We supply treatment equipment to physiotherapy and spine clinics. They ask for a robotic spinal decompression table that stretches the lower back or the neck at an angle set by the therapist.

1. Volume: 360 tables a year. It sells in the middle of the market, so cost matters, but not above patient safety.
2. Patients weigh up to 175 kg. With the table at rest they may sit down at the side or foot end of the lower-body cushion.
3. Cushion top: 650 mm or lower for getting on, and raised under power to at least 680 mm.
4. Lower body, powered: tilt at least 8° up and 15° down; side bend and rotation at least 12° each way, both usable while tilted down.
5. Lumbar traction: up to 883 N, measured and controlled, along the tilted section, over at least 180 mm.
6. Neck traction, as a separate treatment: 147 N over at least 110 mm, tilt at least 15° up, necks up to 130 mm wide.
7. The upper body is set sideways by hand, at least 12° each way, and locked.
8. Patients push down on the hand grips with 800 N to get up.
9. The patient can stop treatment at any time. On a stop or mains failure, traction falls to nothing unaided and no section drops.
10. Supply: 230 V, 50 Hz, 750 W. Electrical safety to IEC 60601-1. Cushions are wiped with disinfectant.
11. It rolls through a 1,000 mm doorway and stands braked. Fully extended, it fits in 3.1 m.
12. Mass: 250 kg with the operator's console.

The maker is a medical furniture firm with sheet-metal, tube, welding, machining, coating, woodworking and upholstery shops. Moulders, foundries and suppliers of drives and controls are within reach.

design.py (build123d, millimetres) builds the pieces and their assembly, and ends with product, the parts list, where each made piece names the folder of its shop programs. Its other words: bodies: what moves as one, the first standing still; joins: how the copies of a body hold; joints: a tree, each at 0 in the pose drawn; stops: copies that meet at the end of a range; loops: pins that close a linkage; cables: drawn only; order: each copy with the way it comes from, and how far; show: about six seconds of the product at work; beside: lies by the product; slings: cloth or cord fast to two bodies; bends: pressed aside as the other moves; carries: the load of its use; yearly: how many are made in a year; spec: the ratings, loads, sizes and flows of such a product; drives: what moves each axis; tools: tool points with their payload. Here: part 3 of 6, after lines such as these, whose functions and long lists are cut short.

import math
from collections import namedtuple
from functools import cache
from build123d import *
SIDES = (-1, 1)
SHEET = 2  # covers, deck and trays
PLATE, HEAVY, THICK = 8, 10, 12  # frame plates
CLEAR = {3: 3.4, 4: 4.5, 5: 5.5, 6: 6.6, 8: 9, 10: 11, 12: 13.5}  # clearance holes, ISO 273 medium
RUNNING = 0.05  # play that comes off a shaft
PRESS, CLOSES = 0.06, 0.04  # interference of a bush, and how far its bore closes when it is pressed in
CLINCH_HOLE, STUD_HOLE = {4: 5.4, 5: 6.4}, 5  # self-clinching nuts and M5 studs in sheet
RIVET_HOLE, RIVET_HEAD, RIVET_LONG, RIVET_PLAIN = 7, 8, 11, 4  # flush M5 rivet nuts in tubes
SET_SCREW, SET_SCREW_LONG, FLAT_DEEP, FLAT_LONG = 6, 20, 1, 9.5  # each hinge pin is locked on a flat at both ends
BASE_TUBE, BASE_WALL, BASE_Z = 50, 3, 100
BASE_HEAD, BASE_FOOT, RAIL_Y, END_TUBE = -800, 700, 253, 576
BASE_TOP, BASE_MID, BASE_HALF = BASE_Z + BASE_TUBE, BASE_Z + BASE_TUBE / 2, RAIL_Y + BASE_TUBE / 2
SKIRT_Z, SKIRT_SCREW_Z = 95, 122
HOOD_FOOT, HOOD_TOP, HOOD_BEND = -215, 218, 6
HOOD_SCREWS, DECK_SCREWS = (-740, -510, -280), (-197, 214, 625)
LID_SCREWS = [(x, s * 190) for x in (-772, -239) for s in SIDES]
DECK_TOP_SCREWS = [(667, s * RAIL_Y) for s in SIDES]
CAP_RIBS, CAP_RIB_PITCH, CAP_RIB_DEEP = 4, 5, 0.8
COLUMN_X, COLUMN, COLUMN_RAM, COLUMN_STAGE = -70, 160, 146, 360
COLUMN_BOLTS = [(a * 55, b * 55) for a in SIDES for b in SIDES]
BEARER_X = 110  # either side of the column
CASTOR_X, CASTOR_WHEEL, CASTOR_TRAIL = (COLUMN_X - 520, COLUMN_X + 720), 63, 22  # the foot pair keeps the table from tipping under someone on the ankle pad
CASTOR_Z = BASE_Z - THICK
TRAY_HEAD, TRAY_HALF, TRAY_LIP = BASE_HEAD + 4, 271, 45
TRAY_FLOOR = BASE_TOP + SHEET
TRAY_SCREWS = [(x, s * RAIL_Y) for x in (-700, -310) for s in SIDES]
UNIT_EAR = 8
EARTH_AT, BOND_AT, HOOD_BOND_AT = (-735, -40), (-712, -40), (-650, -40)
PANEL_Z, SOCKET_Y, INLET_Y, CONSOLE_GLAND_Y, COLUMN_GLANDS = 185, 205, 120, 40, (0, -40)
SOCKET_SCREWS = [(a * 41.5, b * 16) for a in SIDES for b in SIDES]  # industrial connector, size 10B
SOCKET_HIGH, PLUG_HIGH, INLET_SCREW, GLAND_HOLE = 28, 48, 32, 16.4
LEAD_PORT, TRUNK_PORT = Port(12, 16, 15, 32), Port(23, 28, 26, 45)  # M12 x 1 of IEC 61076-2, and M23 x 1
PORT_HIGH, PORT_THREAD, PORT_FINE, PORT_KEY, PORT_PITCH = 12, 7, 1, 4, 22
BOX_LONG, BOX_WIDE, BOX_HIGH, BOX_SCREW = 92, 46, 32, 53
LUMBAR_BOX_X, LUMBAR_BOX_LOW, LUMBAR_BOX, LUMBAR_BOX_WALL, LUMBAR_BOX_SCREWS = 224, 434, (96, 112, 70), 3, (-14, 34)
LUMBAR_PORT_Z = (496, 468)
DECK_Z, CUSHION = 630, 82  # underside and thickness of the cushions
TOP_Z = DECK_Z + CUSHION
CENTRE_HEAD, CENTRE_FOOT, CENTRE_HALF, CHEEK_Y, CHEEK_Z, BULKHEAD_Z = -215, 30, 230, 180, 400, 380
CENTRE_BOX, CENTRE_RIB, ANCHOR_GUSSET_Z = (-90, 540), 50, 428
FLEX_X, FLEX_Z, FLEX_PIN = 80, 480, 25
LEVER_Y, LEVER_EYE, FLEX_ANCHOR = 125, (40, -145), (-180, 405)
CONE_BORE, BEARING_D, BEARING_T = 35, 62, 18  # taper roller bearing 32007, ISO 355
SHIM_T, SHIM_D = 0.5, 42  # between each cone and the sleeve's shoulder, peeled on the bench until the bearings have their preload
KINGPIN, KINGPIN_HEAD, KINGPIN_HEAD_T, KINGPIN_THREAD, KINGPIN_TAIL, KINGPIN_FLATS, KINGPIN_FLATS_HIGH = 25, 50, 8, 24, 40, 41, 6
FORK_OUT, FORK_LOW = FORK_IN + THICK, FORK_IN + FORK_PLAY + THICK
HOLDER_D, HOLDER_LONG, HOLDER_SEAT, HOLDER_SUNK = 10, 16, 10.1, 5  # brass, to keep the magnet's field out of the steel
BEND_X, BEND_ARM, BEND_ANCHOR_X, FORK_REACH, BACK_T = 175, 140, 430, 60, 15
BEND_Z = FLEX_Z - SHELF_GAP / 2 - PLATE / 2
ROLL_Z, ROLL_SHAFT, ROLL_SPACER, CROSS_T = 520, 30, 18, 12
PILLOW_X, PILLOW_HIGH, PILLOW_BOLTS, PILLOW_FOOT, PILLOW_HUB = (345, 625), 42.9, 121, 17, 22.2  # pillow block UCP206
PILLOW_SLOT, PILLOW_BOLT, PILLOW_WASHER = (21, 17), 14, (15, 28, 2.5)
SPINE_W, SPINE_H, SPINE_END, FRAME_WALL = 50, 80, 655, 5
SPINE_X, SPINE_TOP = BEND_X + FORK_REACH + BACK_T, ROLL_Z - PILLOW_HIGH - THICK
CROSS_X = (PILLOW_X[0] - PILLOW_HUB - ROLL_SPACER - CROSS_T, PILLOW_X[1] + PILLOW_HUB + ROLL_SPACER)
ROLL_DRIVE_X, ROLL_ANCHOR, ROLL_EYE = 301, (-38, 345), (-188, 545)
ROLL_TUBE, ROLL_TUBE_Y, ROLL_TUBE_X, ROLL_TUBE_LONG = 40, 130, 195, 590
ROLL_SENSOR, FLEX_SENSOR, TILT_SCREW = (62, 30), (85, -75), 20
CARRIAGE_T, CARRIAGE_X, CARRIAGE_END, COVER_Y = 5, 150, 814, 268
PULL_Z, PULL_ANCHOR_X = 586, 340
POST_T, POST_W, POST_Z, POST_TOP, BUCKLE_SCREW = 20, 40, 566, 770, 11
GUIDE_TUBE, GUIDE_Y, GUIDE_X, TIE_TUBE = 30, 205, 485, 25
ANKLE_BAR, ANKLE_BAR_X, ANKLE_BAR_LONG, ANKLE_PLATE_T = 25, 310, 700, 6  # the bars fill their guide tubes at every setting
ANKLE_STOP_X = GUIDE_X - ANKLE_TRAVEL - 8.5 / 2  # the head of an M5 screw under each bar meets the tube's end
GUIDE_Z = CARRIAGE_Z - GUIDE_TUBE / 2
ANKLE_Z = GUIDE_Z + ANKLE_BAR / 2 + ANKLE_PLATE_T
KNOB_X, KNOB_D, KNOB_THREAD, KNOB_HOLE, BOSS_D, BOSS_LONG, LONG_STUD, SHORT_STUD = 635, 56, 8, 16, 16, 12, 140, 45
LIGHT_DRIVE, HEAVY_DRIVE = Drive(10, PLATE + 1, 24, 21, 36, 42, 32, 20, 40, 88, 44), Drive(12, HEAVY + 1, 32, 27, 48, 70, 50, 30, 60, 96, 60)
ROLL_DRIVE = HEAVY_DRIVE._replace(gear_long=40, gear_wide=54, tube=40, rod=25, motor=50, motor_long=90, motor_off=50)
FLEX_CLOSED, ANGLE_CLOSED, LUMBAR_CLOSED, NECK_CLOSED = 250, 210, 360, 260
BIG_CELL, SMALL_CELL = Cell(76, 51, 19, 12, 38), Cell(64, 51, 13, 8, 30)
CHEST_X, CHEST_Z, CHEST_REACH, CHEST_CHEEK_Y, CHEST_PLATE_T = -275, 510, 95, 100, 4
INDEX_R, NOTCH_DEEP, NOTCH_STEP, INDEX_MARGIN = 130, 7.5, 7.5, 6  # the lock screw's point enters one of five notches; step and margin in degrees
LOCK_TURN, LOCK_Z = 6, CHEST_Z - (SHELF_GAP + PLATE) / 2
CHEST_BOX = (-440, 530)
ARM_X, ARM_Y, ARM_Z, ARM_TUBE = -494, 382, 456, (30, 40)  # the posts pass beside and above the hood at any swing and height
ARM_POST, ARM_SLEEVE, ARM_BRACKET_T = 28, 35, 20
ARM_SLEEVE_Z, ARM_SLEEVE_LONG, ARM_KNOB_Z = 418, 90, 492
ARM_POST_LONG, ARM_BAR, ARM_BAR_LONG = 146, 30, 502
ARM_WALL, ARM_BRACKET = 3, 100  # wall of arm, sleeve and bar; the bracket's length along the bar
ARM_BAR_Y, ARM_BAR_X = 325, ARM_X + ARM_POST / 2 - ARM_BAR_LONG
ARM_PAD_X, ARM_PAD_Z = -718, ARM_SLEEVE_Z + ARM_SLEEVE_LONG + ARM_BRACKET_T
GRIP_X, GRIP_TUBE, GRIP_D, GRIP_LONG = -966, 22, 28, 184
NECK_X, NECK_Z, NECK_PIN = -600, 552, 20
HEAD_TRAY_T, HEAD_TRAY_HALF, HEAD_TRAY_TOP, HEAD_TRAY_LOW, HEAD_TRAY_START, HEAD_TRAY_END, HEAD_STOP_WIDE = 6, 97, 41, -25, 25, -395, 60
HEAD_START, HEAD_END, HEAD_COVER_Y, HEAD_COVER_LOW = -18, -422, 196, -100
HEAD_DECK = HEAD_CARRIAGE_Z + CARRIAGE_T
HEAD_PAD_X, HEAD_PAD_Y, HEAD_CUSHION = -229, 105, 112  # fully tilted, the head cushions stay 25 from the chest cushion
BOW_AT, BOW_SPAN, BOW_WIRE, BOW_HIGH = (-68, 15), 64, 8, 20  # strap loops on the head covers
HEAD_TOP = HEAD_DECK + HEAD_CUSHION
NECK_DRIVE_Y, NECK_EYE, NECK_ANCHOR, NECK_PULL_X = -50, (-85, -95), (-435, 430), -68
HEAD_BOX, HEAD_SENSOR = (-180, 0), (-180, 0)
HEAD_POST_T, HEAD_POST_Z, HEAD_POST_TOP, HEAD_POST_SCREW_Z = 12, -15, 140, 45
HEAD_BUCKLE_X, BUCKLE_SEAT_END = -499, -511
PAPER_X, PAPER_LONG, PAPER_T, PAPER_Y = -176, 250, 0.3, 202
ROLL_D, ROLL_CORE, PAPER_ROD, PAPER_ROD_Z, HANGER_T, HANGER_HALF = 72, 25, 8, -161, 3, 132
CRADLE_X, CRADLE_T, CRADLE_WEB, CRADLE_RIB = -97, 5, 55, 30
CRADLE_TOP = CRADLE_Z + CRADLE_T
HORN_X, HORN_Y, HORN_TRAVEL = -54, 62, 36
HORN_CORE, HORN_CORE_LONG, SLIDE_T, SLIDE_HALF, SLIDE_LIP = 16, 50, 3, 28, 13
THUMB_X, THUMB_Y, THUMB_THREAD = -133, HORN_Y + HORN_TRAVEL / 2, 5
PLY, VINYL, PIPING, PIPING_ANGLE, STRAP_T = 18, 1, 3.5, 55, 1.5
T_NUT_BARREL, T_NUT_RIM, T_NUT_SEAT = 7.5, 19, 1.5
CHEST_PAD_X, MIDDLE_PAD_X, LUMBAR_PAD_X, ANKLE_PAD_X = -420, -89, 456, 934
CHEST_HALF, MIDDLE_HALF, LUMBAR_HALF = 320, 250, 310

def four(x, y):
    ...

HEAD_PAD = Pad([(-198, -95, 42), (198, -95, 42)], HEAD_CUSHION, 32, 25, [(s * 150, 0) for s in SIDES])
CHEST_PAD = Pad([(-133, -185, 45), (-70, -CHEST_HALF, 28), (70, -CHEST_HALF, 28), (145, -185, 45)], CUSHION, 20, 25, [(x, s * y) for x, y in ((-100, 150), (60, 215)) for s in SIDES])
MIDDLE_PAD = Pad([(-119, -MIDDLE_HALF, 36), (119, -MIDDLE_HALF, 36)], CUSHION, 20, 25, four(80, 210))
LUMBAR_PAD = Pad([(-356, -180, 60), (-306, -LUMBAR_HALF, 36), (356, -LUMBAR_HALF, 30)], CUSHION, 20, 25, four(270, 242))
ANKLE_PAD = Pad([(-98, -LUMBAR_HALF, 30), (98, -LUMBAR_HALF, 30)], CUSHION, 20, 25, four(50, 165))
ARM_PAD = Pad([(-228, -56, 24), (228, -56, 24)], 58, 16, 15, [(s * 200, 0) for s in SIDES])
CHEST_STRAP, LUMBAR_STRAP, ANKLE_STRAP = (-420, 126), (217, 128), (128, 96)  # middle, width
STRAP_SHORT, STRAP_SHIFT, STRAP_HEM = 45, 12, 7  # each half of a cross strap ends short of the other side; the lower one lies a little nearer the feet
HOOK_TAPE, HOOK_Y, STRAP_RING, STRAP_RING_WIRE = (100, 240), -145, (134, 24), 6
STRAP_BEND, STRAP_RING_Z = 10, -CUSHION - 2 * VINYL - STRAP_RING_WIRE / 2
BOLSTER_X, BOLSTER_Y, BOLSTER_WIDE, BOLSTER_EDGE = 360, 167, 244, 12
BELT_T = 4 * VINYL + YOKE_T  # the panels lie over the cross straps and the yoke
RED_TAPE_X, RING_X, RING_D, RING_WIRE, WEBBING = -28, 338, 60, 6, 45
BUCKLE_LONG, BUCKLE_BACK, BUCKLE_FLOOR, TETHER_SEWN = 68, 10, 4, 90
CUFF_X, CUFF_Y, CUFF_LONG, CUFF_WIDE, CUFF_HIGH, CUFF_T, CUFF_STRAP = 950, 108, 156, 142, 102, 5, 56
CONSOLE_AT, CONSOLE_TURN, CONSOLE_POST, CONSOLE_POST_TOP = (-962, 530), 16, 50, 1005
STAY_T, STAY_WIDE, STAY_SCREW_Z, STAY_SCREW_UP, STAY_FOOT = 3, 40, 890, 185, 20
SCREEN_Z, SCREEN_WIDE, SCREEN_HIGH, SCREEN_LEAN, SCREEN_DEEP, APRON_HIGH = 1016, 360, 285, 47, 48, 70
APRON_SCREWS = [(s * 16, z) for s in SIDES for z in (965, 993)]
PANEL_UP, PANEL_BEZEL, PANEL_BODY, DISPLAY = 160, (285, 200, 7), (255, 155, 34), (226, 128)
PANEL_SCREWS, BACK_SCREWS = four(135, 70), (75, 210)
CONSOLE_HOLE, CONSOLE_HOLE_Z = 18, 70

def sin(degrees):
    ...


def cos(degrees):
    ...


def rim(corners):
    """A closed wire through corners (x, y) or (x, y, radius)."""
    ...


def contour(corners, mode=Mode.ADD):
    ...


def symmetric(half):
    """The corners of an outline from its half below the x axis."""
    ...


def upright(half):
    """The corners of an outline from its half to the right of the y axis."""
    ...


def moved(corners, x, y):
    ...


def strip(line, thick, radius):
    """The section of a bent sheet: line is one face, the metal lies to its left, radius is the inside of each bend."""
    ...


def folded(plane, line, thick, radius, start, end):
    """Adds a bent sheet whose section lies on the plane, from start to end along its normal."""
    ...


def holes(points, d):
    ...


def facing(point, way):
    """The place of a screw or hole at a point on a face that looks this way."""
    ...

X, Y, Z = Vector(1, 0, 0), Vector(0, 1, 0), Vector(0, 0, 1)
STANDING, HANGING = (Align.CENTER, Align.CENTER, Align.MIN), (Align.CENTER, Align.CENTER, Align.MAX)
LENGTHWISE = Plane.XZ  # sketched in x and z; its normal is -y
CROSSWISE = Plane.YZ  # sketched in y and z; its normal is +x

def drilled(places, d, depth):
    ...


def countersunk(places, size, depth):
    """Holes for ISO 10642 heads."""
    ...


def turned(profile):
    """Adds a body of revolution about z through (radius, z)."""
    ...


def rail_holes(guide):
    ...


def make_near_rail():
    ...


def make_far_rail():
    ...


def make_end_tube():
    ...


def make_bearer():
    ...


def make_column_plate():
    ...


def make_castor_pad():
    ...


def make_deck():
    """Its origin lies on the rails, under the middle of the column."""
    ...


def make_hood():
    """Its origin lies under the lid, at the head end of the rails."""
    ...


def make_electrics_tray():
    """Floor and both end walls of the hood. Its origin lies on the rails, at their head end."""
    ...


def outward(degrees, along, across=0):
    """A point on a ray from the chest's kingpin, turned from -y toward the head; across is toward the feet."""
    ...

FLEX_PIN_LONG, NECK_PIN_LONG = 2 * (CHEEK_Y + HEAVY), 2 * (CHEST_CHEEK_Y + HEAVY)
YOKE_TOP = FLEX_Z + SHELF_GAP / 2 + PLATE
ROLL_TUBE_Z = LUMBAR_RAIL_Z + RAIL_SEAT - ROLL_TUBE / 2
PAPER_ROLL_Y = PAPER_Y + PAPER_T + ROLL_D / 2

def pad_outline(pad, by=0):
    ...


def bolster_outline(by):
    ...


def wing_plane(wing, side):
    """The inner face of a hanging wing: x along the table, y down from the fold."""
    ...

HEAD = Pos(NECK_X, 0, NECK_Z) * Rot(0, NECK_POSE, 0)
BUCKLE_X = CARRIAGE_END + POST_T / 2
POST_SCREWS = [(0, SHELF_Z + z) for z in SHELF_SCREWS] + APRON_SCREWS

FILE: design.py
def make_screen_stay():
    """Props the screen from behind. Its origin is the foot of the post."""
    half, lean = CONSOLE_POST / 2, SCREEN_LEAN
    behind = lambda up: (-half + up * sin(lean) + SCREEN_DEEP * cos(lean), SCREEN_Z + up * cos(lean) - SCREEN_DEEP * sin(lean))
    with BuildPart() as stay:
        folded(CROSSWISE, [behind(STAY_SCREW_UP + STAY_FOOT), behind(STAY_SCREW_UP - STAY_FOOT), (half, STAY_SCREW_Z + STAY_FOOT), (half, STAY_SCREW_Z - STAY_FOOT)], STAY_T, STAY_T, -STAY_WIDE / 2, STAY_WIDE / 2)
        drilled([facing((0, half, STAY_SCREW_Z), -Y), facing((0, *behind(STAY_SCREW_UP)), (0, -cos(lean), sin(lean)))], CLEAR[5], STAY_T)
    return stay.part


def make_screen_housing():
    """Its origin is the lower edge of the sloping front, on its inside; y runs up the slope."""
    t, half, lean = SHEET, SCREEN_WIDE / 2, SCREEN_LEAN
    apron = Plane(origin=(0, 0, 0), x_dir=X, z_dir=(0, -sin(lean), cos(lean)))
    with BuildPart() as housing:
        folded(CROSSWISE, [(-4 * cos(lean), -4 * sin(lean)), (0, 0), (12, 0)], t, t, 2 * t - half, half - 2 * t)
        with BuildSketch():
            contour(upright([(half - 2 * t, 10), (half - 2 * t, SCREEN_HIGH - 2 * t)]))
        extrude(amount=t)
        folded(LENGTHWISE, [(t - half, -SCREEN_DEEP), (t - half, 0), (half - t, 0), (half - t, -SCREEN_DEEP)], t, t, 2 * t + 1 - SCREEN_HIGH, -45)
        folded(CROSSWISE, [(SCREEN_HIGH - 20, 0), (SCREEN_HIGH - t, 0), (SCREEN_HIGH - t, -SCREEN_DEEP)], t, t, 2 * t + 1 - half, half - 2 * t - 1)
        with BuildSketch(apron):
            contour(upright([(half - 2 * t, -4), (half - 2 * t, -8), (half - 70, -34, 150), (70, -42, 90), (34, -APRON_HIGH, 30)]))
            holes(moved(APRON_SCREWS, 0, -SCREEN_Z), CLEAR[5])
        extrude(amount=t, dir=apron.z_dir)
        with BuildSketch():
            with Locations((0, PANEL_UP)):
                RectangleRounded(PANEL_BODY[0] + 2, PANEL_BODY[1] + 2, 2)
                with Locations(*PANEL_SCREWS):
                    Circle(CLEAR[4] / 2)
        extrude(amount=t, mode=Mode.SUBTRACT)
        drilled([facing((s * half, y, 14 - SCREEN_DEEP + 6), X * s) for s in SIDES for y in BACK_SCREWS], CLEAR[4], t)
    return housing.part


def make_screen_back():
    """Closes the housing from behind. Its origin is the housing's."""
    t, half, back = SHEET, SCREEN_WIDE / 2 - SHEET, -SCREEN_DEEP
    with BuildPart() as cover:
        folded(LENGTHWISE, [(-half, back + 32), (-half, back), (half, back), (half, back + 32)], t, t, 2 * t + 1 - SCREEN_HIGH, -50)
        folded(CROSSWISE, [(45, -1), (45, back), (65, back)], t, t, 3 * t - half, half - 3 * t)
        drilled([facing((s * half, y, back + 20), X * s) for s in SIDES for y in BACK_SCREWS], CLINCH_HOLE[4], t)
        drilled([Pos(0, STAY_SCREW_UP, back + t)], CLINCH_HOLE[5], t)
        drilled([facing((0, 45, back / 2), -Y)], CONSOLE_HOLE, t)
    return cover.part


# ---------------------------------------------------------------- bought parts
def hexagon(flats, low, high, mode=Mode.ADD):
    with BuildSketch(Plane.XY.offset(low)) as section:
        RegularPolygon(flats / 2, 6, major_radius=False)
    extrude(section.sketch, amount=high - low, mode=mode)


def block(x0, x1, y0, y1, z0, z1, radius=0, mode=Mode.ADD):
    with BuildSketch(Plane.XY.offset(z0)) as section:
        contour([(x0, y0, radius), (x1, y0, radius), (x1, y1, radius), (x0, y1, radius)])
    extrude(section.sketch, amount=z1 - z0, mode=mode)


def shank(d, long):
    return [(d / 2, 1.2 * min(d / 10, 0.5) - long), (d / 2 - 1.2 * min(d / 10, 0.5), -long), (0, -long)]


@cache
def cap_screw(d, long):  # ISO 4762
    head, key = {3: (5.5, 2.5), 4: (7, 3), 5: (8.5, 4), 6: (10, 5), 8: (13, 6), 10: (16, 8)}[d]
    with BuildPart() as screw:
        turned([(0, d), (head / 2 - d / 12, d), (head / 2, 0.9 * d), (head / 2, 0), (d / 2, 0), *shank(d, long)])
        hexagon(key, d / 2, d, Mode.SUBTRACT)
    return screw.part


@cache
def button_screw(d, long):  # ISO 7380
    head, high, key = {3: (5.7, 1.65, 2), 4: (7.6, 2.2, 2.5), 5: (9.5, 2.75, 3), 6: (10.5, 3.3, 4)}[d]
    with BuildPart() as screw:
        turned([(0, high), (0.38 * head, high, 0.5 * high), (head / 2, 0.15 * high), (head / 2, 0), (d / 2, 0), *shank(d, long)])
        hexagon(key, 0.4 * high, high, Mode.SUBTRACT)
    return screw.part


@cache
def sunk_screw(d, long):  # ISO 10642
    with BuildPart() as screw:
        turned([(0, 0), (1.12 * d, 0), (d / 2, -0.62 * d), *shank(d, long)])
        hexagon({4: 2.5, 5: 3, 6: 4, 10: 6}[d], -0.44 * d, 0, Mode.SUBTRACT)
    return screw.part


def set_screw():  # ISO 4026
    with BuildPart() as screw:
        turned([(0, 0), (SET_SCREW / 2, 0), *shank(SET_SCREW, SET_SCREW_LONG)])
        hexagon(3, -3.5, 0, Mode.SUBTRACT)
    return screw.part


def thumb_screw():  # DIN 464
    with BuildPart() as screw:
        turned([(0, 11.5), (10, 11.5, 0.5), (10, 7.5, 0.5), (5, 7.5), (5, 0), (THUMB_THREAD / 2, 0), *shank(THUMB_THREAD, SLIDE_T + CRADLE_T)])
    return screw.part


@cache
def hex_bolt(d, long):  # ISO 4017
    flats, high = {8: (13, 5.3), 10: (16, 6.4), 12: (18, 7.5), 14: (21, 8.8)}[d]
    with BuildPart() as bolt:
        turned([(0, 0), (d / 2, 0), *shank(d, long)])
        hexagon(flats, 0, high)
    return bolt.part


@cache
def nut(d, flats, high, collar=0):
    with BuildPart() as part:
        hexagon(flats, 0, high)
        if collar:
            turned([(0, high), (0.47 * flats, high), (0.4 * flats, collar), (0, collar)])
        drilled([Pos(0, 0, max(high, collar))], d, max(high, collar))
    return part.part


@cache
def ring(bore, outer, high):
    with BuildPart() as part:
        with BuildSketch():
            Circle(outer / 2)
            holes([(0, 0)], bore)
        extrude(amount=high)
    return part.part


@cache
def rod(d, low, high):
    with BuildPart() as part:
        turned([(0, low), (d / 2, low), (d / 2, high), (0, high)])
    return part.part


@cache
def e_clip(groove, outer, thick):  # DIN 6799
    with BuildPart() as clip:
        with BuildSketch():
            Circle(outer / 2)
            holes([(0, 0)], groove)
            contour([(0, -0.42 * groove), (outer, -0.42 * groove), (outer, 0.42 * groove), (0, 0.42 * groove)], Mode.SUBTRACT)
        extrude(amount=thick)
    return clip.part


CLIPS = {10: (8, 16, 1), 12: (9, 18.5, 1.1)}


@cache
def clevis_pin(drive):
    """Its origin is the middle of the fork."""
    r, half, (groove, _, thick) = (drive.pin - RUNNING) / 2, drive.fork / 2, CLIPS[drive.pin]
    low = -half - 0.2 - thick - 0.05
    with BuildPart() as pin:
        turned([(0, half + 3), (r + 3, half + 3), (r + 3, half), (r, half), (r, -half - 0.2), (groove / 2, -half - 0.2), (groove / 2, low), (r, low), (r, low - 2), (r - 1, low - 3), (0, low - 3)])
    return pin.part


def fork_end(drive, way):
    """Adds a slotted end round the origin, whose root lies this way along x."""
    half, root = drive.fork / 2, way * (drive.throat + 6)
    with BuildSketch() as section:
        contour([(root, -half), (-way * half, -half, half), (-way * half, half, half), (root, half)])
        holes([(0, 0)], drive.pin)
    extrude(section.sketch, amount=half, both=True)
    block(*sorted((way * drive.throat, -way * drive.fork)), -drive.fork, drive.fork, -drive.slot / 2, drive.slot / 2, mode=Mode.SUBTRACT)


@cache
def actuator_case(drive, closed):
    """Along x from its rear pin, which stands along z; the motor lies toward +y."""
    gear, half, nose = drive.throat + 6, drive.gear_wide / 2, closed - drive.throat - 8
    with BuildPart() as case:
        fork_end(drive, 1)
        with BuildSketch(CROSSWISE.offset(gear)):
            contour(symmetric([(-drive.tube / 2 - 5, -half, 0.8 * half), (drive.motor_off + drive.motor / 2 + 2, -half, 0.8 * half)]))
        extrude(amount=drive.gear_long)
        with BuildSketch(CROSSWISE.offset(gear + drive.gear_long)):
            Circle(drive.tube / 2)
        extrude(amount=nose - gear - drive.gear_long)
        with BuildSketch(CROSSWISE.offset(gear + drive.gear_long)):
            with Locations((drive.motor_off, 0)):
                Circle(drive.motor / 2)
        extrude(amount=drive.motor_long)
        drilled([facing((nose, 0, 0), X)], drive.rod + 0.1, nose - gear - 6)
    return case.part


@cache
def actuator_rod(drive, closed):
    """Its origin is its pin."""
    root = drive.throat + 6
    with BuildPart() as ram:
        fork_end(drive, -1)
        with BuildSketch(CROSSWISE.offset(-root)):
            Circle(drive.rod / 2)
        extrude(amount=2 * root + 8 - closed)
    return ram.part


def column_case():
    half, inner = COLUMN / 2, COLUMN_RAM / 2 + 0.1
    with BuildPart() as case:
        block(-half, half, -half, half, 0, COLUMN_STAGE, 14)
        block(-inner, inner, -inner, inner, 28, COLUMN_STAGE, 8, Mode.SUBTRACT)
        drilled([facing((x, y, 0), -Z) for x, y in COLUMN_BOLTS], 10, 22)
    return case.part


def column_ram():
    half = COLUMN_RAM / 2
    with BuildPart() as ram:
        block(-half, half, -half, half, -COLUMN_STAGE, 0, 8)
        block(6 - half, half - 6, 6 - half, half - 6, -COLUMN_STAGE, -28, 4, Mode.SUBTRACT)
        drilled([Pos(x, y, 0) for x, y in COLUMN_BOLTS], 10, 22)
    return ram.part


def bearing_cup():
    with BuildPart() as cup:
        turned([(25.5, 0), (BEARING_D / 2, 0), (BEARING_D / 2, 14), (29.5, 14)])
    return cup.part


def bearing_cone():
    with BuildPart() as cone:
        turned([(CONE_BORE / 2, SHIM_T), (25.6, SHIM_T), (29.45, 14), (24, 15), (24, BEARING_T), (CONE_BORE / 2, BEARING_T)])
    return cone.part


def pillow_housing():
    """Its origin is the shaft's axis, which lies along x."""
    foot = PILLOW_FOOT - PILLOW_HIGH
    with BuildPart() as housing:
        block(-24, 24, -82.5, 82.5, -PILLOW_HIGH, foot, 12)
        with BuildSketch(CROSSWISE):
            Circle(40)
            contour(upright([(42, foot), (39, 0)]))
        extrude(amount=15, both=True)
        drilled([facing((15, 0, 0), X)], 44.6, 30)
        with BuildSketch(Plane.XY.offset(foot)):
            with Locations(*[(0, s * PILLOW_BOLTS / 2) for s in SIDES]):
                SlotOverall(*PILLOW_SLOT, rotation=90)
        extrude(amount=-PILLOW_FOOT, mode=Mode.SUBTRACT)
    return housing.part


@cache
def profile_rail(guide):
    half, high = guide.wide / 2, guide.high
    with BuildPart() as rail:
        with BuildSketch(CROSSWISE):
            contour(upright([(half, 0), (half, high - 10), (half - 2, high - 8), (half - 2, high - 5), (half, high - 3), (half, high)]))
        extrude(amount=guide.long)
        drilled([Pos(x, 0, high) for x in rail_holes(guide)], guide.screw + 0.7, high)
        drilled([Pos(x, 0, high) for x in rail_holes(guide)], 2 * guide.screw - 0.5, high - guide.seat)
    return rail.part


@cache
def ball_block(guide):
    half, high, long = guide.wide / 2 + 0.03, guide.high, guide.block_long / 2
    with BuildPart() as runner:
        block(-long, long, -guide.block_wide / 2, guide.block_wide / 2, 4.5, guide.total)
        with BuildSketch(CROSSWISE):
            contour(upright([(half, 0), (half, high - 10), (half - 2, high - 8), (half - 2, high - 5), (half, high - 3), (half, high + 0.03)]))
        extrude(amount=long, both=True, mode=Mode.SUBTRACT)
        drilled([Pos(x, y, guide.total) for x, y in four(*guide.block_holes)], guide.screw, guide.screw + 2)
    return runner.part


@cache
def load_cell(cell):
    """An S-beam along x from its origin."""
    half = cell.wide / 2
    with BuildPart() as beam:
        block(0, cell.long, -half, half, -cell.thick / 2, cell.thick / 2, 3)
        for x, s in ((0.3 * cell.long, 1), (0.7 * cell.long, -1)):
            block(x - 2, x + 2, *sorted((s * half, -s * (half - 12))), -cell.thick, cell.thick, mode=Mode.SUBTRACT)
        drilled([facing((0, 0, 0), -X), facing((cell.long, 0, 0), X)], cell.thread, 17)
    return beam.part


@cache
def eye_end(cell):
    """Its origin is the eye; its stud points to +x."""
    with BuildPart() as eye:
        with BuildSketch():
            contour(symmetric([(-11, -11, 11), (cell.eye - 6, -11)]))
            holes([(0, 0)], LIGHT_DRIVE.pin)
        extrude(amount=PLATE / 2, both=True)
        with BuildSketch(CROSSWISE.offset(cell.eye - 6)):
            RegularPolygon(9.5, 6, major_radius=False)
        extrude(amount=6)
        with BuildSketch(CROSSWISE.offset(cell.eye)):
            Circle(cell.thread / 2)
        extrude(amount=14)
    return eye.part


CASTOR_AXLE = (0, -CASTOR_TRAIL, CASTOR_WHEEL / 2 - CASTOR_Z)

def castor_fork():
    """Its origin is the face round its stem; wheel and brake pedal lie toward -y."""
    _, y, z = CASTOR_AXLE
    with BuildPart() as fork:
        turned([(0, 18), (6, 18), (6, 0), (22, 0), (24, -3), (24, -16), (0, -16)])
        with BuildSketch(CROSSWISE):
            contour([(22, -16), (-30, -16, 8), (y - 12, z - 12, 11), (y + 10, z - 12, 11)])
        extrude(amount=21, both=True)
        block(-16, 16, -60, 60, -90, -19, mode=Mode.SUBTRACT)
        with BuildSketch(CROSSWISE):
            with Locations((y, z)):
                Circle(4)
        extrude(amount=24, both=True)
        with BuildSketch(CROSSWISE):
            contour(strip([(-66, -40), (-50, -19), (-20, -19)], 3, 6))
        extrude(amount=16, both=True)
    return fork.part


def castor_wheel():
    with BuildPart() as wheel:
        turned(symmetric([(4.05, -15.8), (10, -15.8), (10, -15), (CASTOR_WHEEL / 2, -15, 6)]))
    return wheel.part


@cache
def tube_cap(size, wall):
    outer, inner = size / 2, size / 2 - wall
    with BuildPart() as cap:
        block(-outer, outer, -outer, outer, 0, 4, wall + 1)
        block(-inner, inner, -inner, inner, -12, 0, 1)
        block(2 - inner, inner - 2, 2 - inner, inner - 2, -12, 0, mode=Mode.SUBTRACT)
    return cap.part


def base_cap():
    with BuildPart() as cap:
        add(tube_cap(BASE_TUBE, BASE_WALL))
        with BuildSketch(Plane.XY.offset(4)):
            for k in range(CAP_RIBS, 0, -1):
                size = 2 * k * CAP_RIB_PITCH
                RectangleRounded(size, size, size / 4)
                RectangleRounded(size - CAP_RIB_PITCH, size - CAP_RIB_PITCH, (size - CAP_RIB_PITCH) / 4, mode=Mode.SUBTRACT)
        extrude(amount=-CAP_RIB_DEEP, mode=Mode.SUBTRACT)
    return cap.part


@cache
def star_knob(d, thread):
    with BuildPart() as knob:
        turned([(0, 0), (d / 5, 0), (d / 5, 10), (d / 2, 14, 2), (d / 2, 26, 4), (0, 26)])
        with PolarLocations(0.66 * d, 7):
            Cylinder(0.22 * d, 30, align=STANDING, mode=Mode.SUBTRACT)
        drilled([facing((0, 0, 0), -Z)], thread, 18)
    return knob.part


def hand_grip():
    bore = 0.97 * GRIP_TUBE / 2
    with BuildPart() as grip:
        turned([(bore, 0), (GRIP_D / 2, 0), (GRIP_D / 2, GRIP_LONG, 3), (0, GRIP_LONG), (0, GRIP_LONG - 4), (bore, GRIP_LONG - 4)])
    return grip.part


def t_nut():
    with BuildPart() as part:
        turned([(3, -9), (T_NUT_BARREL / 2, -9), (T_NUT_BARREL / 2, 0), (T_NUT_RIM / 2, 0), (T_NUT_RIM / 2, T_NUT_SEAT), (3, T_NUT_SEAT)])
    return part.part


PIPING_REACH = (BOLSTER_EDGE + PIPING / 2 - 0.3) * sin(45)


def piping(pad):
    """The cord in the seam round a cushion's top."""
    reach = pad.edge + PIPING / 2 - 0.3
    return bent_wire(rim(pad_outline(pad, pad.edge - reach * sin(PIPING_ANGLE))).moved(Pos(0, 0, pad.high - pad.edge + reach * cos(PIPING_ANGLE))), PIPING)


def bolster_piping():
    """The cord in the seam round a bolster's side."""
    seam = rim(bolster_outline(BOLSTER_EDGE - PIPING_REACH)).moved(Location(LENGTHWISE))
    return bent_wire(Wire([edge for edge in seam.edges() if edge.center().Z > 1]), PIPING)


@cache
def clinch_nut(d):
    hole, body = CLINCH_HOLE[d] / 2, {4: 7.9, 5: 8.7}[d] / 2
    with BuildPart() as part:
        turned([(d / 2, -0.9), (hole, -0.9), (hole, 0), (body, 0), (body, 2), (d / 2, 2)])
    return part.part


def rivet_nut():
    """As set, with its bulge behind the wall."""
    hole, head, bulge = RIVET_HOLE / 2, RIVET_HEAD / 2, -BASE_WALL - 1
    with BuildPart() as part:
        turned([(2.6, 0), (head, 0), (hole, hole - head), (hole, -BASE_WALL), (hole + 1, -BASE_WALL), (hole + 1, bulge), (hole, bulge), (hole, -RIVET_LONG), (2.5, -RIVET_LONG),
                (2.5, -RIVET_PLAIN), (2.6, -RIVET_PLAIN)])
    return part.part


def pull_ring():
    with BuildPart() as part:
        Torus(RING_D / 2, RING_WIRE / 2)
    return part.part


def bent_wire(path, d):
    with BuildPart() as wire:
        with BuildSketch(Plane(origin=path @ 0, z_dir=path % 0)):
            Circle(d / 2)
        sweep(path=path)
    return wire.part


def strap_ring():
    long, wide = STRAP_RING
    return bent_wire(rim(symmetric([(-long / 2, -wide / 2, 4), (long / 2, -wide / 2, 4)])), STRAP_RING_WIRE)


def bow_handle():
    half, high = BOW_SPAN / 2, BOW_HIGH - BOW_WIRE / 2
    outline = rim(upright([(half, 0), (half, high, BOW_WIRE)])).moved(Location(LENGTHWISE))
    with BuildPart() as handle:
        add(bent_wire(Wire([edge for edge in outline.edges() if edge.center().Z > 1]), BOW_WIRE))
        drilled([facing((s * half, 0, 0), -Z) for s in SIDES], 4, 7)
    return handle.part


def cam_buckle():
    """It holds a pull toward -x, and the tail leaves over the screws. Its cam stands a little lower than the webbing is thick."""
    bite = BUCKLE_FLOOR + STRAP_T - 0.2
    with BuildPart() as buckle:
        block(-BUCKLE_LONG, BUCKLE_BACK, -28, 28, 0, BUCKLE_FLOOR, 4)
        with BuildSketch(LENGTHWISE):
            contour([(-66, 4), (-10, 4), (-22, 30, 8), (-62, 30, 10)])
        extrude(amount=28, both=True)
        block(-70, 0, -24, 24, 4, 40, mode=Mode.SUBTRACT)
        with BuildSketch(LENGTHWISE):
            contour([(-58, bite, 6), (-42, bite, 6), (-38, 24, 3), (-9, 28, 1), (-9, 32, 1), (-58, 29, 8)])
        extrude(amount=24, both=True)
        countersunk([Pos(0, s * BUCKLE_SCREW, BUCKLE_FLOOR) for s in SIDES], 6, BUCKLE_FLOOR)
    return buckle.part


def paper_sheet():
    """Rises from the roll, over the strap loop and the near cushion."""
    line = [(-PAPER_Y, PAPER_ROD_Z - (ROLL_CORE - PAPER_ROD) / 2), (-PAPER_Y, HEAD_COVER_LOW), (-HEAD_COVER_Y - SHEET - BOW_HIGH - 2, BOW_AT[1]), (-PAPER_Y, HEAD_TOP - 60), (-PAPER_Y, HEAD_TOP), (-15, HEAD_TOP)]
    with BuildPart() as sheet:
        folded(CROSSWISE, line, PAPER_T, 26, -PAPER_LONG / 2, PAPER_LONG / 2)
    return sheet.part


@cache
def eared_box(long, wide, high, screw):
    """A housing with an ear at each end of x."""
    with BuildPart() as housing:
        block(-long / 2, long / 2, -wide / 2, wide / 2, 0, high, 3)
        block(-screw - 6, screw + 6, -8, 8, 0, 3, 3)
        drilled([Pos(s * screw, 0, 3) for s in SIDES], CLEAR[4], 3)
    return housing.part


def box_port(x):
    """A socket on the side of a small junction box that looks toward -y."""
    return facing((x, -BOX_WIDE / 2 - PORT_HIGH, BOX_HIGH / 2), -Y)


def lumbar_port(x, row):
    return facing((x, LUMBAR_PORT_Z[row] - ROLL_TUBE_Z, -PORT_HIGH), -Z)


# The mouth of each socket on its box, and what is plugged in there
PORTS = {
    "Centre": {"flexion": (LEAD_PORT, box_port(-PORT_PITCH)), "chest trunk": (TRUNK_PORT, box_port(PORT_PITCH))},
    "Chest": {"neck tilt": (LEAD_PORT, box_port(-PORT_PITCH / 2)), "head trunk": (TRUNK_PORT, Pos(-PORT_PITCH / 2, 0, BOX_HIGH + PORT_HIGH))},
    "Head": {name: (LEAD_PORT, box_port((k - 1.5) * PORT_PITCH)) for k, name in enumerate(("stop switch", "neck cell", "neck pull", "neck angle"))},
    "Lumbar": {**{name: (LEAD_PORT, lumbar_port((k - 1.5) * PORT_PITCH, 0)) for k, name in enumerate(("side bend angle", "rotation angle", "lumbar cell", "lumbar pull"))},
               **{name: (LEAD_PORT, lumbar_port((k - 1) * PORT_PITCH, 1)) for k, name in enumerate(("flexion angle", "side bend", "rotation"))}},
}


def key_section(port, play=0):
    """The pilot of a round plug, with the flat that clocks it."""
    with BuildSketch() as section:
        Circle(port.thread / 2 - 2 - play)
        with Locations((port.thread / 2 - 3 - play, 0)):
            Rectangle(2, port.thread, align=(Align.MIN, Align.CENTER), mode=Mode.SUBTRACT)
    return section.sketch


@cache
def round_socket(port):
    """Its origin is its mouth."""
    with BuildPart() as socket:
        Cylinder(port.boss / 2, PORT_HIGH, align=HANGING)
        drilled([Pos()], port.thread, PORT_THREAD)
        extrude(key_section(port), amount=-PORT_THREAD - PORT_KEY, mode=Mode.SUBTRACT)
    return socket.part


@cache
def round_plug(port):
    nut, r = port.nut / 2, port.thread / 2
    with BuildPart() as plug:
        turned([(0, port.long), (nut / 2, port.long), (nut - 1, 0.7 * port.long), (nut - 1, 10), (nut, 10), (nut, 0), (r, 0), *shank(port.thread, PORT_THREAD - 1)])
        extrude(key_section(port, 0.1), amount=0.5 - PORT_THREAD - PORT_KEY)
    return plug.part


def junction_box(name):
    """Potted, with the trunk that feeds it."""
    with BuildPart() as box:
        add(eared_box(BOX_LONG, BOX_WIDE, BOX_HIGH, BOX_SCREW))
        for port, at in PORTS[name].values():
            add(at * round_socket(port))
    return box.part


LUMBAR_SOCKET = Location(Plane(origin=(0, LUMBAR_BOX_LOW - ROLL_TUBE_Z, LUMBAR_BOX[2] / 2), x_dir=-X, z_dir=-Y))


def lumbar_box():
    """Hangs by its flange on the near roll tube, so that the conduit rolls with the cover; its lid looks toward +z."""
    (long, high, deep), wall, low = LUMBAR_BOX, LUMBAR_BOX_WALL, LUMBAR_BOX_LOW - ROLL_TUBE_Z
    with BuildPart() as box:
        block(-long / 2, long / 2, low, low + high, 0, deep - wall, 1)
        block(1 - long / 2, long / 2 - 1, low + 1, low + high - 1, deep - wall, deep, 3)
        block(LUMBAR_BOX_SCREWS[0] - 10, LUMBAR_BOX_SCREWS[1] + 10, low + high - 5, 12, 0, 4, 4)
        block(wall - long / 2, long / 2 - wall, low + 2 * wall, low + high - wall, wall, deep - wall, 3, Mode.SUBTRACT)
        block(-30, 30, low, low + 2 * wall, deep / 2 - 16, deep / 2 + 16, mode=Mode.SUBTRACT)
        drilled([LUMBAR_SOCKET * Pos(x, y, 0) for x, y in SOCKET_SCREWS], 4, 3 * wall)
        drilled([Pos(x, 0, 4) for x in LUMBAR_BOX_SCREWS], CLEAR[5], 4)
        for port, at in PORTS["Lumbar"].values():
            add(at * round_socket(port))
    return box.part


def bend_sensor():
    with BuildPart() as sensor:
        block(-17, 17, -11, 11, -16, 0, 5)
        drilled([Pos(s * 12, 0, 0) for s in SIDES], 3, 8)
    return sensor.part


def socket_housing():
    with BuildPart() as housing:
        block(-46.5, 46.5, -21.5, 21.5, 0, 4, 4)
        block(-36.5, 36.5, -21.5, 21.5, 4, SOCKET_HIGH, 4)
        block(-29, 29, -15, 15, -14, 0, 3)
        block(-30, 30, -15, 15, 12, SOCKET_HIGH, 3, Mode.SUBTRACT)
        drilled([Pos(x, y, 4) for x, y in SOCKET_SCREWS], CLEAR[4], 4)
        for s in SIDES:  # latches
            with BuildSketch(LENGTHWISE.offset(s * 22.5)):
                with Locations(*[(t * 22, SOCKET_HIGH - 4) for t in SIDES]):
                    SlotOverall(34, 14, rotation=90)
            extrude(amount=1, both=True)
    return housing.part


def straight_plug():
    with BuildPart() as hood:
        with BuildSketch(LENGTHWISE):
            contour(upright([(36.5, 0), (36.5, 20, 12), (24, PLUG_HIGH, 6)]))
        extrude(amount=21.5, both=True)
        block(-29.8, 29.8, -14.8, 14.8, -14, 0, 3)
        hexagon(34, PLUG_HIGH, PLUG_HIGH + 16)
    return hood.part


def angled_plug():
    """Its conduit leaves toward +x."""
    with BuildPart() as hood:
        with BuildSketch(LENGTHWISE):
            contour([(-36.5, 0), (36.5, 0), (36.5, PLUG_HIGH, 4), (-22, PLUG_HIGH, 12), (-36.5, 20, 12)])
        extrude(amount=21.5, both=True)
        block(-29.8, 29.8, -14.8, 14.8, -14, 0, 3)
        with BuildSketch(CROSSWISE.offset(36.5)):
            with Locations((0, PLUG_HIGH / 2 + 2)):
                RegularPolygon(17, 6, major_radius=False)
        extrude(amount=16)
    return hood.part


def mains_inlet():
    with BuildPart() as inlet:
        block(-INLET_SCREW - 6, INLET_SCREW + 6, -16, 16, 0, 3, 6)
        block(-23.7, 23.7, -13.7, 13.7, -30, 0, 2)
        block(-21, 3, -10, 10, -14, 3, 3, Mode.SUBTRACT)
        block(9, 21, -10, 10, 3, 7, 1)
        drilled([Pos(s * INLET_SCREW, 0, 3) for s in SIDES], CLEAR[4], 3)
    return inlet.part


def cable_gland():
    with BuildPart() as gland:
        turned([(0, -8), (8, -8), (8, 0), (7.6, 0), (7.6, 5.5), (10.6, 5.5), (10.6, 19), (7.6, 25), (0, 25)])
        hexagon(19, 0, 3.5)
        drilled([Pos(0, 0, 25)], 9, 33)
    return gland.part


def grommet(wall):
    """Its origin lies on the outer face of the wall."""
    hole, bore = CONSOLE_HOLE / 2, 5
    with BuildPart() as part:
        turned([(bore, 2), (hole + 2, 2), (hole + 2, 0), (hole, 0), (hole, -wall), (hole + 0.8, -wall), (hole - 0.5, -wall - 2.5), (bore, -wall - 2.5)])
    return part.part


def cord_socket():
    """The IEC C13 end of the mains cord, in the inlet's place."""
    with BuildPart() as part:
        block(-21, 3, -10 - PRESS / 3, 10 + PRESS / 3, -14, 32, 3)
        with Locations((-9, 0, 32)):
            Cone(9, 5, 24, align=STANDING)
    return part.part


def mains_plug():
    """Lies on the floor; its cord leaves toward +x."""
    with BuildPart() as plug:
        with BuildSketch():
            contour(symmetric([(-52, -22, 4), (-26, -22, 10), (0, -6, 2)]))
        extrude(amount=22)
        with BuildSketch(CROSSWISE.offset(-52)):
            with Locations((-9.5, 7), (9.5, 7), (0, 17)):
                Circle(2.4)
        extrude(amount=-18)
    return plug.part


def cord_clip():
    """Hangs by its adhesive pad; the cord passes along x."""
    with BuildPart() as clip:
        block(-10, 10, -10, 10, -2, 0, 2)
        block(-4, 4, -6, 6, -13, -2)
        drilled([facing((4, 0, -7), X)], 7, 8)
    return clip.part


def stop_switch():
    """Hangs from its cord, button down."""
    with BuildPart() as switch:
        turned([(0, 0), (4, 0), (6, -18), (12, -28, 10), (13, -82, 3), (7, -84), (7, -90, 2), (0, -90)])
    return switch.part


def touch_panel():
    (wide, high, thick), (body_wide, body_high, deep) = PANEL_BEZEL, PANEL_BODY
    with BuildPart() as panel:
        block(-wide / 2, wide / 2, -high / 2, high / 2, 0, thick, 4)
        block(-body_wide / 2, body_wide / 2, -body_high / 2, body_high / 2, -deep, 0, 3)
        block(-DISPLAY[0] / 2 - 1.5, DISPLAY[0] / 2 + 1.5, -DISPLAY[1] / 2 - 1.5, DISPLAY[1] / 2 + 1.5, thick - 2, thick, mode=Mode.SUBTRACT)
        drilled([facing((x, y, 0), -Z) for x, y in PANEL_SCREWS], 4, 6.5)
    return panel.part


def display_glass():
    with BuildPart() as glass:
        Box(*DISPLAY, 1.5, align=STANDING)
    return glass.part


# ---------------------------------------------------------------- places
ALONG_Y, ABOUT_TURN, RISING = Rot(0, 0, 90), Rot(0, 0, 180), Rot(0, -90, 0)
CONSOLE = Pos(*CONSOLE_AT, 0) * Rot(0, 0, CONSOLE_TURN)
SCREEN = CONSOLE * Pos(0, -CONSOLE_POST / 2, SCREEN_Z) * Rot(90 - SCREEN_LEAN, 0, 0)
KINGPINS = [Pos(BEND_X, 0, FLEX_Z), Pos(CHEST_X, 0, CHEST_Z)]
FLIP = Rot(180, 0, 0)


def lengthwise(x, y, z, thick):
    """The place of a plate that stands along the table, with its middle at y."""
    return Pos(x, y + thick / 2, z) * Location(LENGTHWISE)


def crosswise(x, y, z):
    """The place of a plate that stands across the table, from x on."""
    return Pos(x, y, z) * Location(CROSSWISE)


def frame_at(origin, x_dir, z_dir):
    return Location(Plane(origin=origin, x_dir=x_dir, z_dir=z_dir))


def on_flat(axis_point, way, d):
    """The place of a set screw whose tip bears on the flat of a hinge pin."""
    return facing(Vector(axis_point) + way * ((d - RUNNING) / 2 - FLAT_DEEP + SET_SCREW_LONG), way)


def point(frame, x, y, z):
    return (frame * Pos(x, y, z)).position


def way(frame, direction):
    return point(frame, *direction) - frame.position


class Strut:
    """An actuator between two pins; its motor lies toward pin x (rod - rear)."""

    def __init__(self, drive, closed, rear, rod_end, pin, head=1):
        self.drive, self.closed, self.rear, self.rod_end, self.pin = drive, closed, Vector(rear), Vector(rod_end), pin * head
        self.axis = (self.rod_end - self.rear).normalized()
        self.case, self.rod = (Location(Plane(origin=p, x_dir=self.axis, z_dir=pin)) for p in (self.rear, self.rod_end))
        self.pins = [Location(Plane(origin=p, x_dir=self.axis, z_dir=self.pin)) for p in (self.rear, self.rod_end)]
        under = self.pin * (drive.fork / 2 + 0.2 + CLIPS[drive.pin][2])
        self.clips = [Location(Plane(origin=p - under, x_dir=pin.cross(self.axis), z_dir=self.pin)) for p in (self.rear, self.rod_end)]

    def on_case(self, x, y, z):
        return point(self.case, x, y, z)


LUMBAR_EYE_X, NECK_EYE_X = CARRIAGE_END - BIG_CELL.long - BIG_CELL.eye, HEAD_END + SMALL_CELL.long + SMALL_CELL.eye
FLEX_STRUT = Strut(HEAVY_DRIVE, FLEX_CLOSED, (FLEX_ANCHOR[0], LEVER_Y, FLEX_ANCHOR[1]), (FLEX_X + LEVER_EYE[0], LEVER_Y, FLEX_Z + LEVER_EYE[1]), -Y)
BEND_STRUT = Strut(LIGHT_DRIVE, ANGLE_CLOSED, (BEND_ANCHOR_X, BEND_ARM, BEND_Z), (BEND_X, BEND_ARM, BEND_Z), -Z, -1)
ROLL_STRUT = Strut(ROLL_DRIVE, ANGLE_CLOSED, (ROLL_DRIVE_X, *ROLL_ANCHOR), (ROLL_DRIVE_X, *ROLL_EYE), X)
NECK_STRUT = Strut(LIGHT_DRIVE, ANGLE_CLOSED, (NECK_ANCHOR[0], NECK_DRIVE_Y, NECK_ANCHOR[1]), point(HEAD, NECK_EYE[0], NECK_DRIVE_Y, NECK_EYE[1]), Y)
PULL_STRUT = Strut(LIGHT_DRIVE, LUMBAR_CLOSED, (PULL_ANCHOR_X, 0, PULL_Z), (LUMBAR_EYE_X, 0, PULL_Z), Z)
DRAW_STRUT = Strut(LIGHT_DRIVE, NECK_CLOSED, point(HEAD, NECK_PULL_X, 0, 0), point(HEAD, NECK_EYE_X, 0, 0), -Y)
HEAVY_STRUTS, ANGLE_STRUTS = [FLEX_STRUT, ROLL_STRUT], [BEND_STRUT, NECK_STRUT]
LIGHT_STRUTS = [*ANGLE_STRUTS, PULL_STRUT, DRAW_STRUT]

CASTORS = [Pos(x, s * RAIL_Y, CASTOR_Z) * Rot(0, 0, 90 + 90 * s) for x in CASTOR_X for s in SIDES]
BOXES = {"Centre": frame_at((CENTRE_BOX[0], CHEEK_Y + HEAVY, CENTRE_BOX[1]), -X, Y), "Chest": frame_at((CHEST_BOX[0], -CHEST_CHEEK_Y - HEAVY, CHEST_BOX[1]), X, -Y),
         "Head": HEAD * frame_at((HEAD_BOX[0], -HEAD_TRAY_HALF, HEAD_BOX[1]), X, -Y), "Lumbar": frame_at((LUMBAR_BOX_X, -ROLL_TUBE_Y - ROLL_TUBE / 2, ROLL_TUBE_Z), X, -Y)}
SMALL_BOXES = ["Centre", "Chest", "Head"]
PLUGS = {name: (port, BOXES[box] * at) for box, ports in PORTS.items() for name, (port, at) in ports.items()}
SOCKETS = [frame_at((HOOD_FOOT, s * SOCKET_Y, PANEL_Z), Y * s, X) for s in SIDES] + [BOXES["Lumbar"] * LUMBAR_SOCKET]
INLET = frame_at((TRAY_HEAD, INLET_Y, PANEL_Z), Y, -X)
GLANDS = [facing((TRAY_HEAD, CONSOLE_GLAND_Y, PANEL_Z), -X), *[facing((HOOD_FOOT, y, PANEL_Z), X) for y in COLUMN_GLANDS]]
TILTS = [Pos(*FLEX_SENSOR, YOKE_TOP), frame_at((CROSS_X[0], ROLL_SENSOR[0], ROLL_Z + ROLL_SENSOR[1]), Y, -X), HEAD * frame_at((HEAD_SENSOR[0], HEAD_TRAY_HALF, HEAD_SENSOR[1]), X, Y)]
PIN_ENDS = [facing((FLEX_X, s * FLEX_PIN_LONG / 2, FLEX_Z), Y * s) for s in SIDES] + [facing((NECK_X, s * NECK_PIN_LONG / 2, NECK_Z), Y * s) for s in SIDES]
SET_SCREWS = ([on_flat((FLEX_X, s * (CHEEK_Y + HEAVY / 2), FLEX_Z), X, FLEX_PIN) for s in SIDES] + [on_flat((NECK_X, s * (CHEST_CHEEK_Y + HEAVY / 2), NECK_Z), Z, NECK_PIN) for s in SIDES]
              + [on_flat((x + CROSS_T / 2, 0, ROLL_Z), Z, ROLL_SHAFT) for x in CROSS_X])
BEARING_ENDS = [at * turn for at in KINGPINS for turn in (Pos(), FLIP)]
MAGNET_HOLDER = KINGPINS[0] * Pos(0, 0, FORK_OUT + KINGPIN_HEAD_T - HOLDER_SUNK)
PILLOW_FEET = [Pos(x, s * PILLOW_BOLTS / 2, ROLL_Z - PILLOW_HIGH + PILLOW_FOOT) for x in PILLOW_X for s in SIDES]
BUCKLE_SEAT = HEAD * Pos(HEAD_BUCKLE_X, 0, HEAD_POST_TOP)
BUCKLES = [Pos(BUCKLE_X, 0, POST_TOP), BUCKLE_SEAT * Pos(0, 0, PLATE) * ABOUT_TURN]  # each has its cam toward the patient
BOWS = [HEAD * frame_at((BOW_AT[0], s * (HEAD_COVER_Y + SHEET), BOW_AT[1]), X, Y * s) for s in SIDES]
HORNS = [HEAD * Pos(HORN_X, s * HORN_Y, CRADLE_TOP) for s in SIDES]
THUMBS = [HEAD * Pos(THUMB_X, s * THUMB_Y, CRADLE_TOP + SLIDE_T) for s in SIDES]
ANKLE_STOPS = [facing((ANKLE_STOP_X, s * GUIDE_Y, GUIDE_Z - ANKLE_BAR / 2), -Z) for s in SIDES]
ANKLE_KNOB = facing((KNOB_X, -GUIDE_Y - ANKLE_BAR / 2 - LONG_STUD, GUIDE_Z), -Y)
ARM_KNOBS = [facing((ARM_X + ARM_POST / 2 + SHORT_STUD, s * ARM_Y, ARM_KNOB_Z), X) for s in SIDES]
LOCK_WAY = Vector(outward(LOCK_TURN, 1))
LOCK = frame_at(Vector(CHEST_X, 0, LOCK_Z) + LOCK_WAY * (INDEX_R - NOTCH_DEEP), Z, LOCK_WAY)
ARM_POST_TOP = ARM_SLEEVE_Z + ARM_SLEEVE_LONG
HEAD_PADS = [HEAD * Pos(HEAD_PAD_X, s * HEAD_PAD_Y, HEAD_DECK) for s in SIDES]
ARM_PADS = [Pos(ARM_PAD_X, s * ARM_BAR_Y, ARM_PAD_Z) for s in SIDES]
CHEST_PAD_AT, MIDDLE_PAD_AT, LUMBAR_PAD_AT, ANKLE_PAD_AT = Pos(CHEST_PAD_X, 0, DECK_Z), Pos(MIDDLE_PAD_X, 0, DECK_Z), Pos(LUMBAR_PAD_X, 0, DECK_Z), Pos(ANKLE_PAD_X, 0, ANKLE_Z)
PAD_SCREWS = [(at * Pos(x, y, 0), under) for at, pad, under in [(CHEST_PAD_AT, CHEST_PAD, CHEST_PLATE_T), (LUMBAR_PAD_AT, LUMBAR_PAD, CARRIAGE_T), (ANKLE_PAD_AT, ANKLE_PAD, ANKLE_PLATE_T),
              *[(at, HEAD_PAD, CARRIAGE_T) for at in HEAD_PADS], (MIDDLE_PAD_AT, MIDDLE_PAD, HEAVY), *[(at, ARM_PAD, ARM_WALL) for at in ARM_PADS]] for x, y in pad.screws]
ANKLE_TOP = ANKLE_Z + CUSHION
CUFFS = [Pos(CUFF_X, s * CUFF_Y, ANKLE_TOP + STRAP_T) for s in SIDES]
CHEST_STRAPS, LUMBAR_STRAPS = ([Pos(x, 0, TOP_Z + 2 * VINYL), Pos(x + STRAP_SHIFT, 0, TOP_Z) * ABOUT_TURN] for x, _ in (CHEST_STRAP, LUMBAR_STRAP))  # the upper half, and the lower
STRAP_RINGS = [at * Pos(0, (STRAP_RING[1] + STRAP_RING_WIRE) / 2 - half, STRAP_RING_Z) for straps, half in ((CHEST_STRAPS, CHEST_HALF), (LUMBAR_STRAPS, LUMBAR_HALF)) for at in straps]
ROLL_MIDDLE = (PAPER_X, -PAPER_ROLL_Y, PAPER_ROD_Z - (ROLL_CORE - PAPER_ROD) / 2)
ROD_END = HANGER_HALF + HANGER_T
CORD_CLIP = Vector(-568, -ARM_BAR_Y, ARM_PAD_Z - ARM_BAR)
CABLE_CLIPS = [Pos(340, -SPINE_W / 2, SPINE_TOP - SPINE_H / 2) * Rot(-90, 0, 0), *[Pos(288, y, PULL_Z + PLATE / 2) * FLIP for y in (-54, -78)],
               *[Pos(x, ROLL_TUBE / 2 - ROLL_TUBE_Y, ROLL_TUBE_Z + 4) * Rot(90, 0, 0) for x in (450, 620)]]
RAIL_NUTS = [[facing((x, s * BASE_HALF, SKIRT_SCREW_Z), Y * s) for x in HOOD_SCREWS + DECK_SCREWS] for s in SIDES] + [[Pos(x, y, BASE_TOP) for x, y in TRAY_SCREWS]]
DECK_NUTS = [Pos(x, y, BASE_TOP) for x, y in DECK_TOP_SCREWS]
POST_NUTS = [CONSOLE * facing((x, -CONSOLE_POST / 2, z), -Y) for x, z in POST_SCREWS] + [CONSOLE * facing((0, CONSOLE_POST / 2, STAY_SCREW_Z), Y)]
STAY_TOP = SCREEN * facing((0, STAY_SCREW_UP, -SCREEN_DEEP), -Z)
STUDS = [Pos(*EARTH_AT, BASE_TOP), Pos(*BOND_AT, BASE_TOP), facing((*HOOD_BOND_AT, HOOD_TOP), -Z)]
STOP_SWITCH = CORD_CLIP + (20, 0, -58)
MAINS_PLUG = Pos(-950, 96, 0) * Rot(0, 0, -15)


def on_wing(wing, side, thick):
    """The place of a flat piece of this thickness on the outside of a wing."""
    return Pos(0, 0, TOP_Z) * Location(wing_plane(wing, side)) * Pos(0, 0, BELT_T if side > 0 else -BELT_T - thick)


def wing_tip(wing, side):
    """The place of the tab under a wing's tip."""
    (x0, y0, _), (x1, y1, _) = wing.outline[2:4]
    return Pos(0, 0, TOP_Z) * Location(wing_plane(wing, side)) * Pos((x0 + x1) / 2, (y0 + y1) / 2 + 6, -STRAP_T if side > 0 else 0)


def in_tray(unit):
    return Pos(unit.x, unit.y, TRAY_FLOOR) * ALONG_Y


def unit_case(unit):
    return eared_box(unit.long, unit.wide, unit.high, unit.long / 2 + UNIT_EAR)


def placed(places, piece):
    return [place * piece for place in places]


if __name__ == "__main__":
    m4x8, m5x8, m5x12 = button_screw(4, 8), button_screw(5, 8), button_screw(5, 12)
    assembly = Compound(children=[
        Pos(BASE_HEAD, -RAIL_Y, BASE_MID) * make_near_rail(),  # Near rail-1
        Pos(BASE_HEAD, RAIL_Y, BASE_MID) * make_far_rail(),  # Far rail-1

        Pos(BASE_HEAD - BASE_TUBE / 2, -END_TUBE / 2, BASE_MID) * ALONG_Y * make_end_tube(),  # End tube-1
        *placed([Pos(x, BASE_TUBE / 2 - RAIL_Y, BASE_MID) * ALONG_Y for x in (COLUMN_X - BEARER_X, COLUMN_X + BEARER_X, BASE_FOOT - BASE_TUBE / 2)], make_bearer()),  # Bearer
        Pos(COLUMN_X, 0, BASE_Z - HEAVY) * make_column_plate(),  # Column plate-1
        *placed(CASTORS, make_castor_pad()),  # Castor pad
        *placed(CASTORS, castor_fork()),  # Castor fork
        *placed([at * facing(CASTOR_AXLE, X) for at in CASTORS], castor_wheel()),  # Castor wheel
        *placed([facing((BASE_HEAD - BASE_TUBE / 2, s * END_TUBE / 2, BASE_MID), Y * s) for s in SIDES], base_cap()),  # Base cap
        Pos(COLUMN_X, 0, BASE_TOP) * make_deck(),  # Deck-1
        *placed([facing((x, s * (BASE_HALF + SHEET), SKIRT_SCREW_Z), Y * s) for s in SIDES for x in DECK_SCREWS] + [at * Pos(0, 0, SHEET) for at in DECK_NUTS], m5x12),  # Deck screw
        Pos(BASE_HEAD, 0, HOOD_TOP - SHEET) * make_hood(),  # Hood-1
        *placed([facing((x, s * (BASE_HALF + SHEET), SKIRT_SCREW_Z), Y * s) for s in SIDES for x in HOOD_SCREWS], m5x12),  # Hood screw
        *placed([Pos(x, y, HOOD_TOP) for x, y in LID_SCREWS], m5x8),  # Lid screw
        *placed(sum(RAIL_NUTS, []) + POST_NUTS + DECK_NUTS + ANKLE_STOPS, rivet_nut()),  # Rivet nut
        Pos(BASE_HEAD, 0, BASE_TOP) * make_electrics_tray(),  # Electrics tray-1
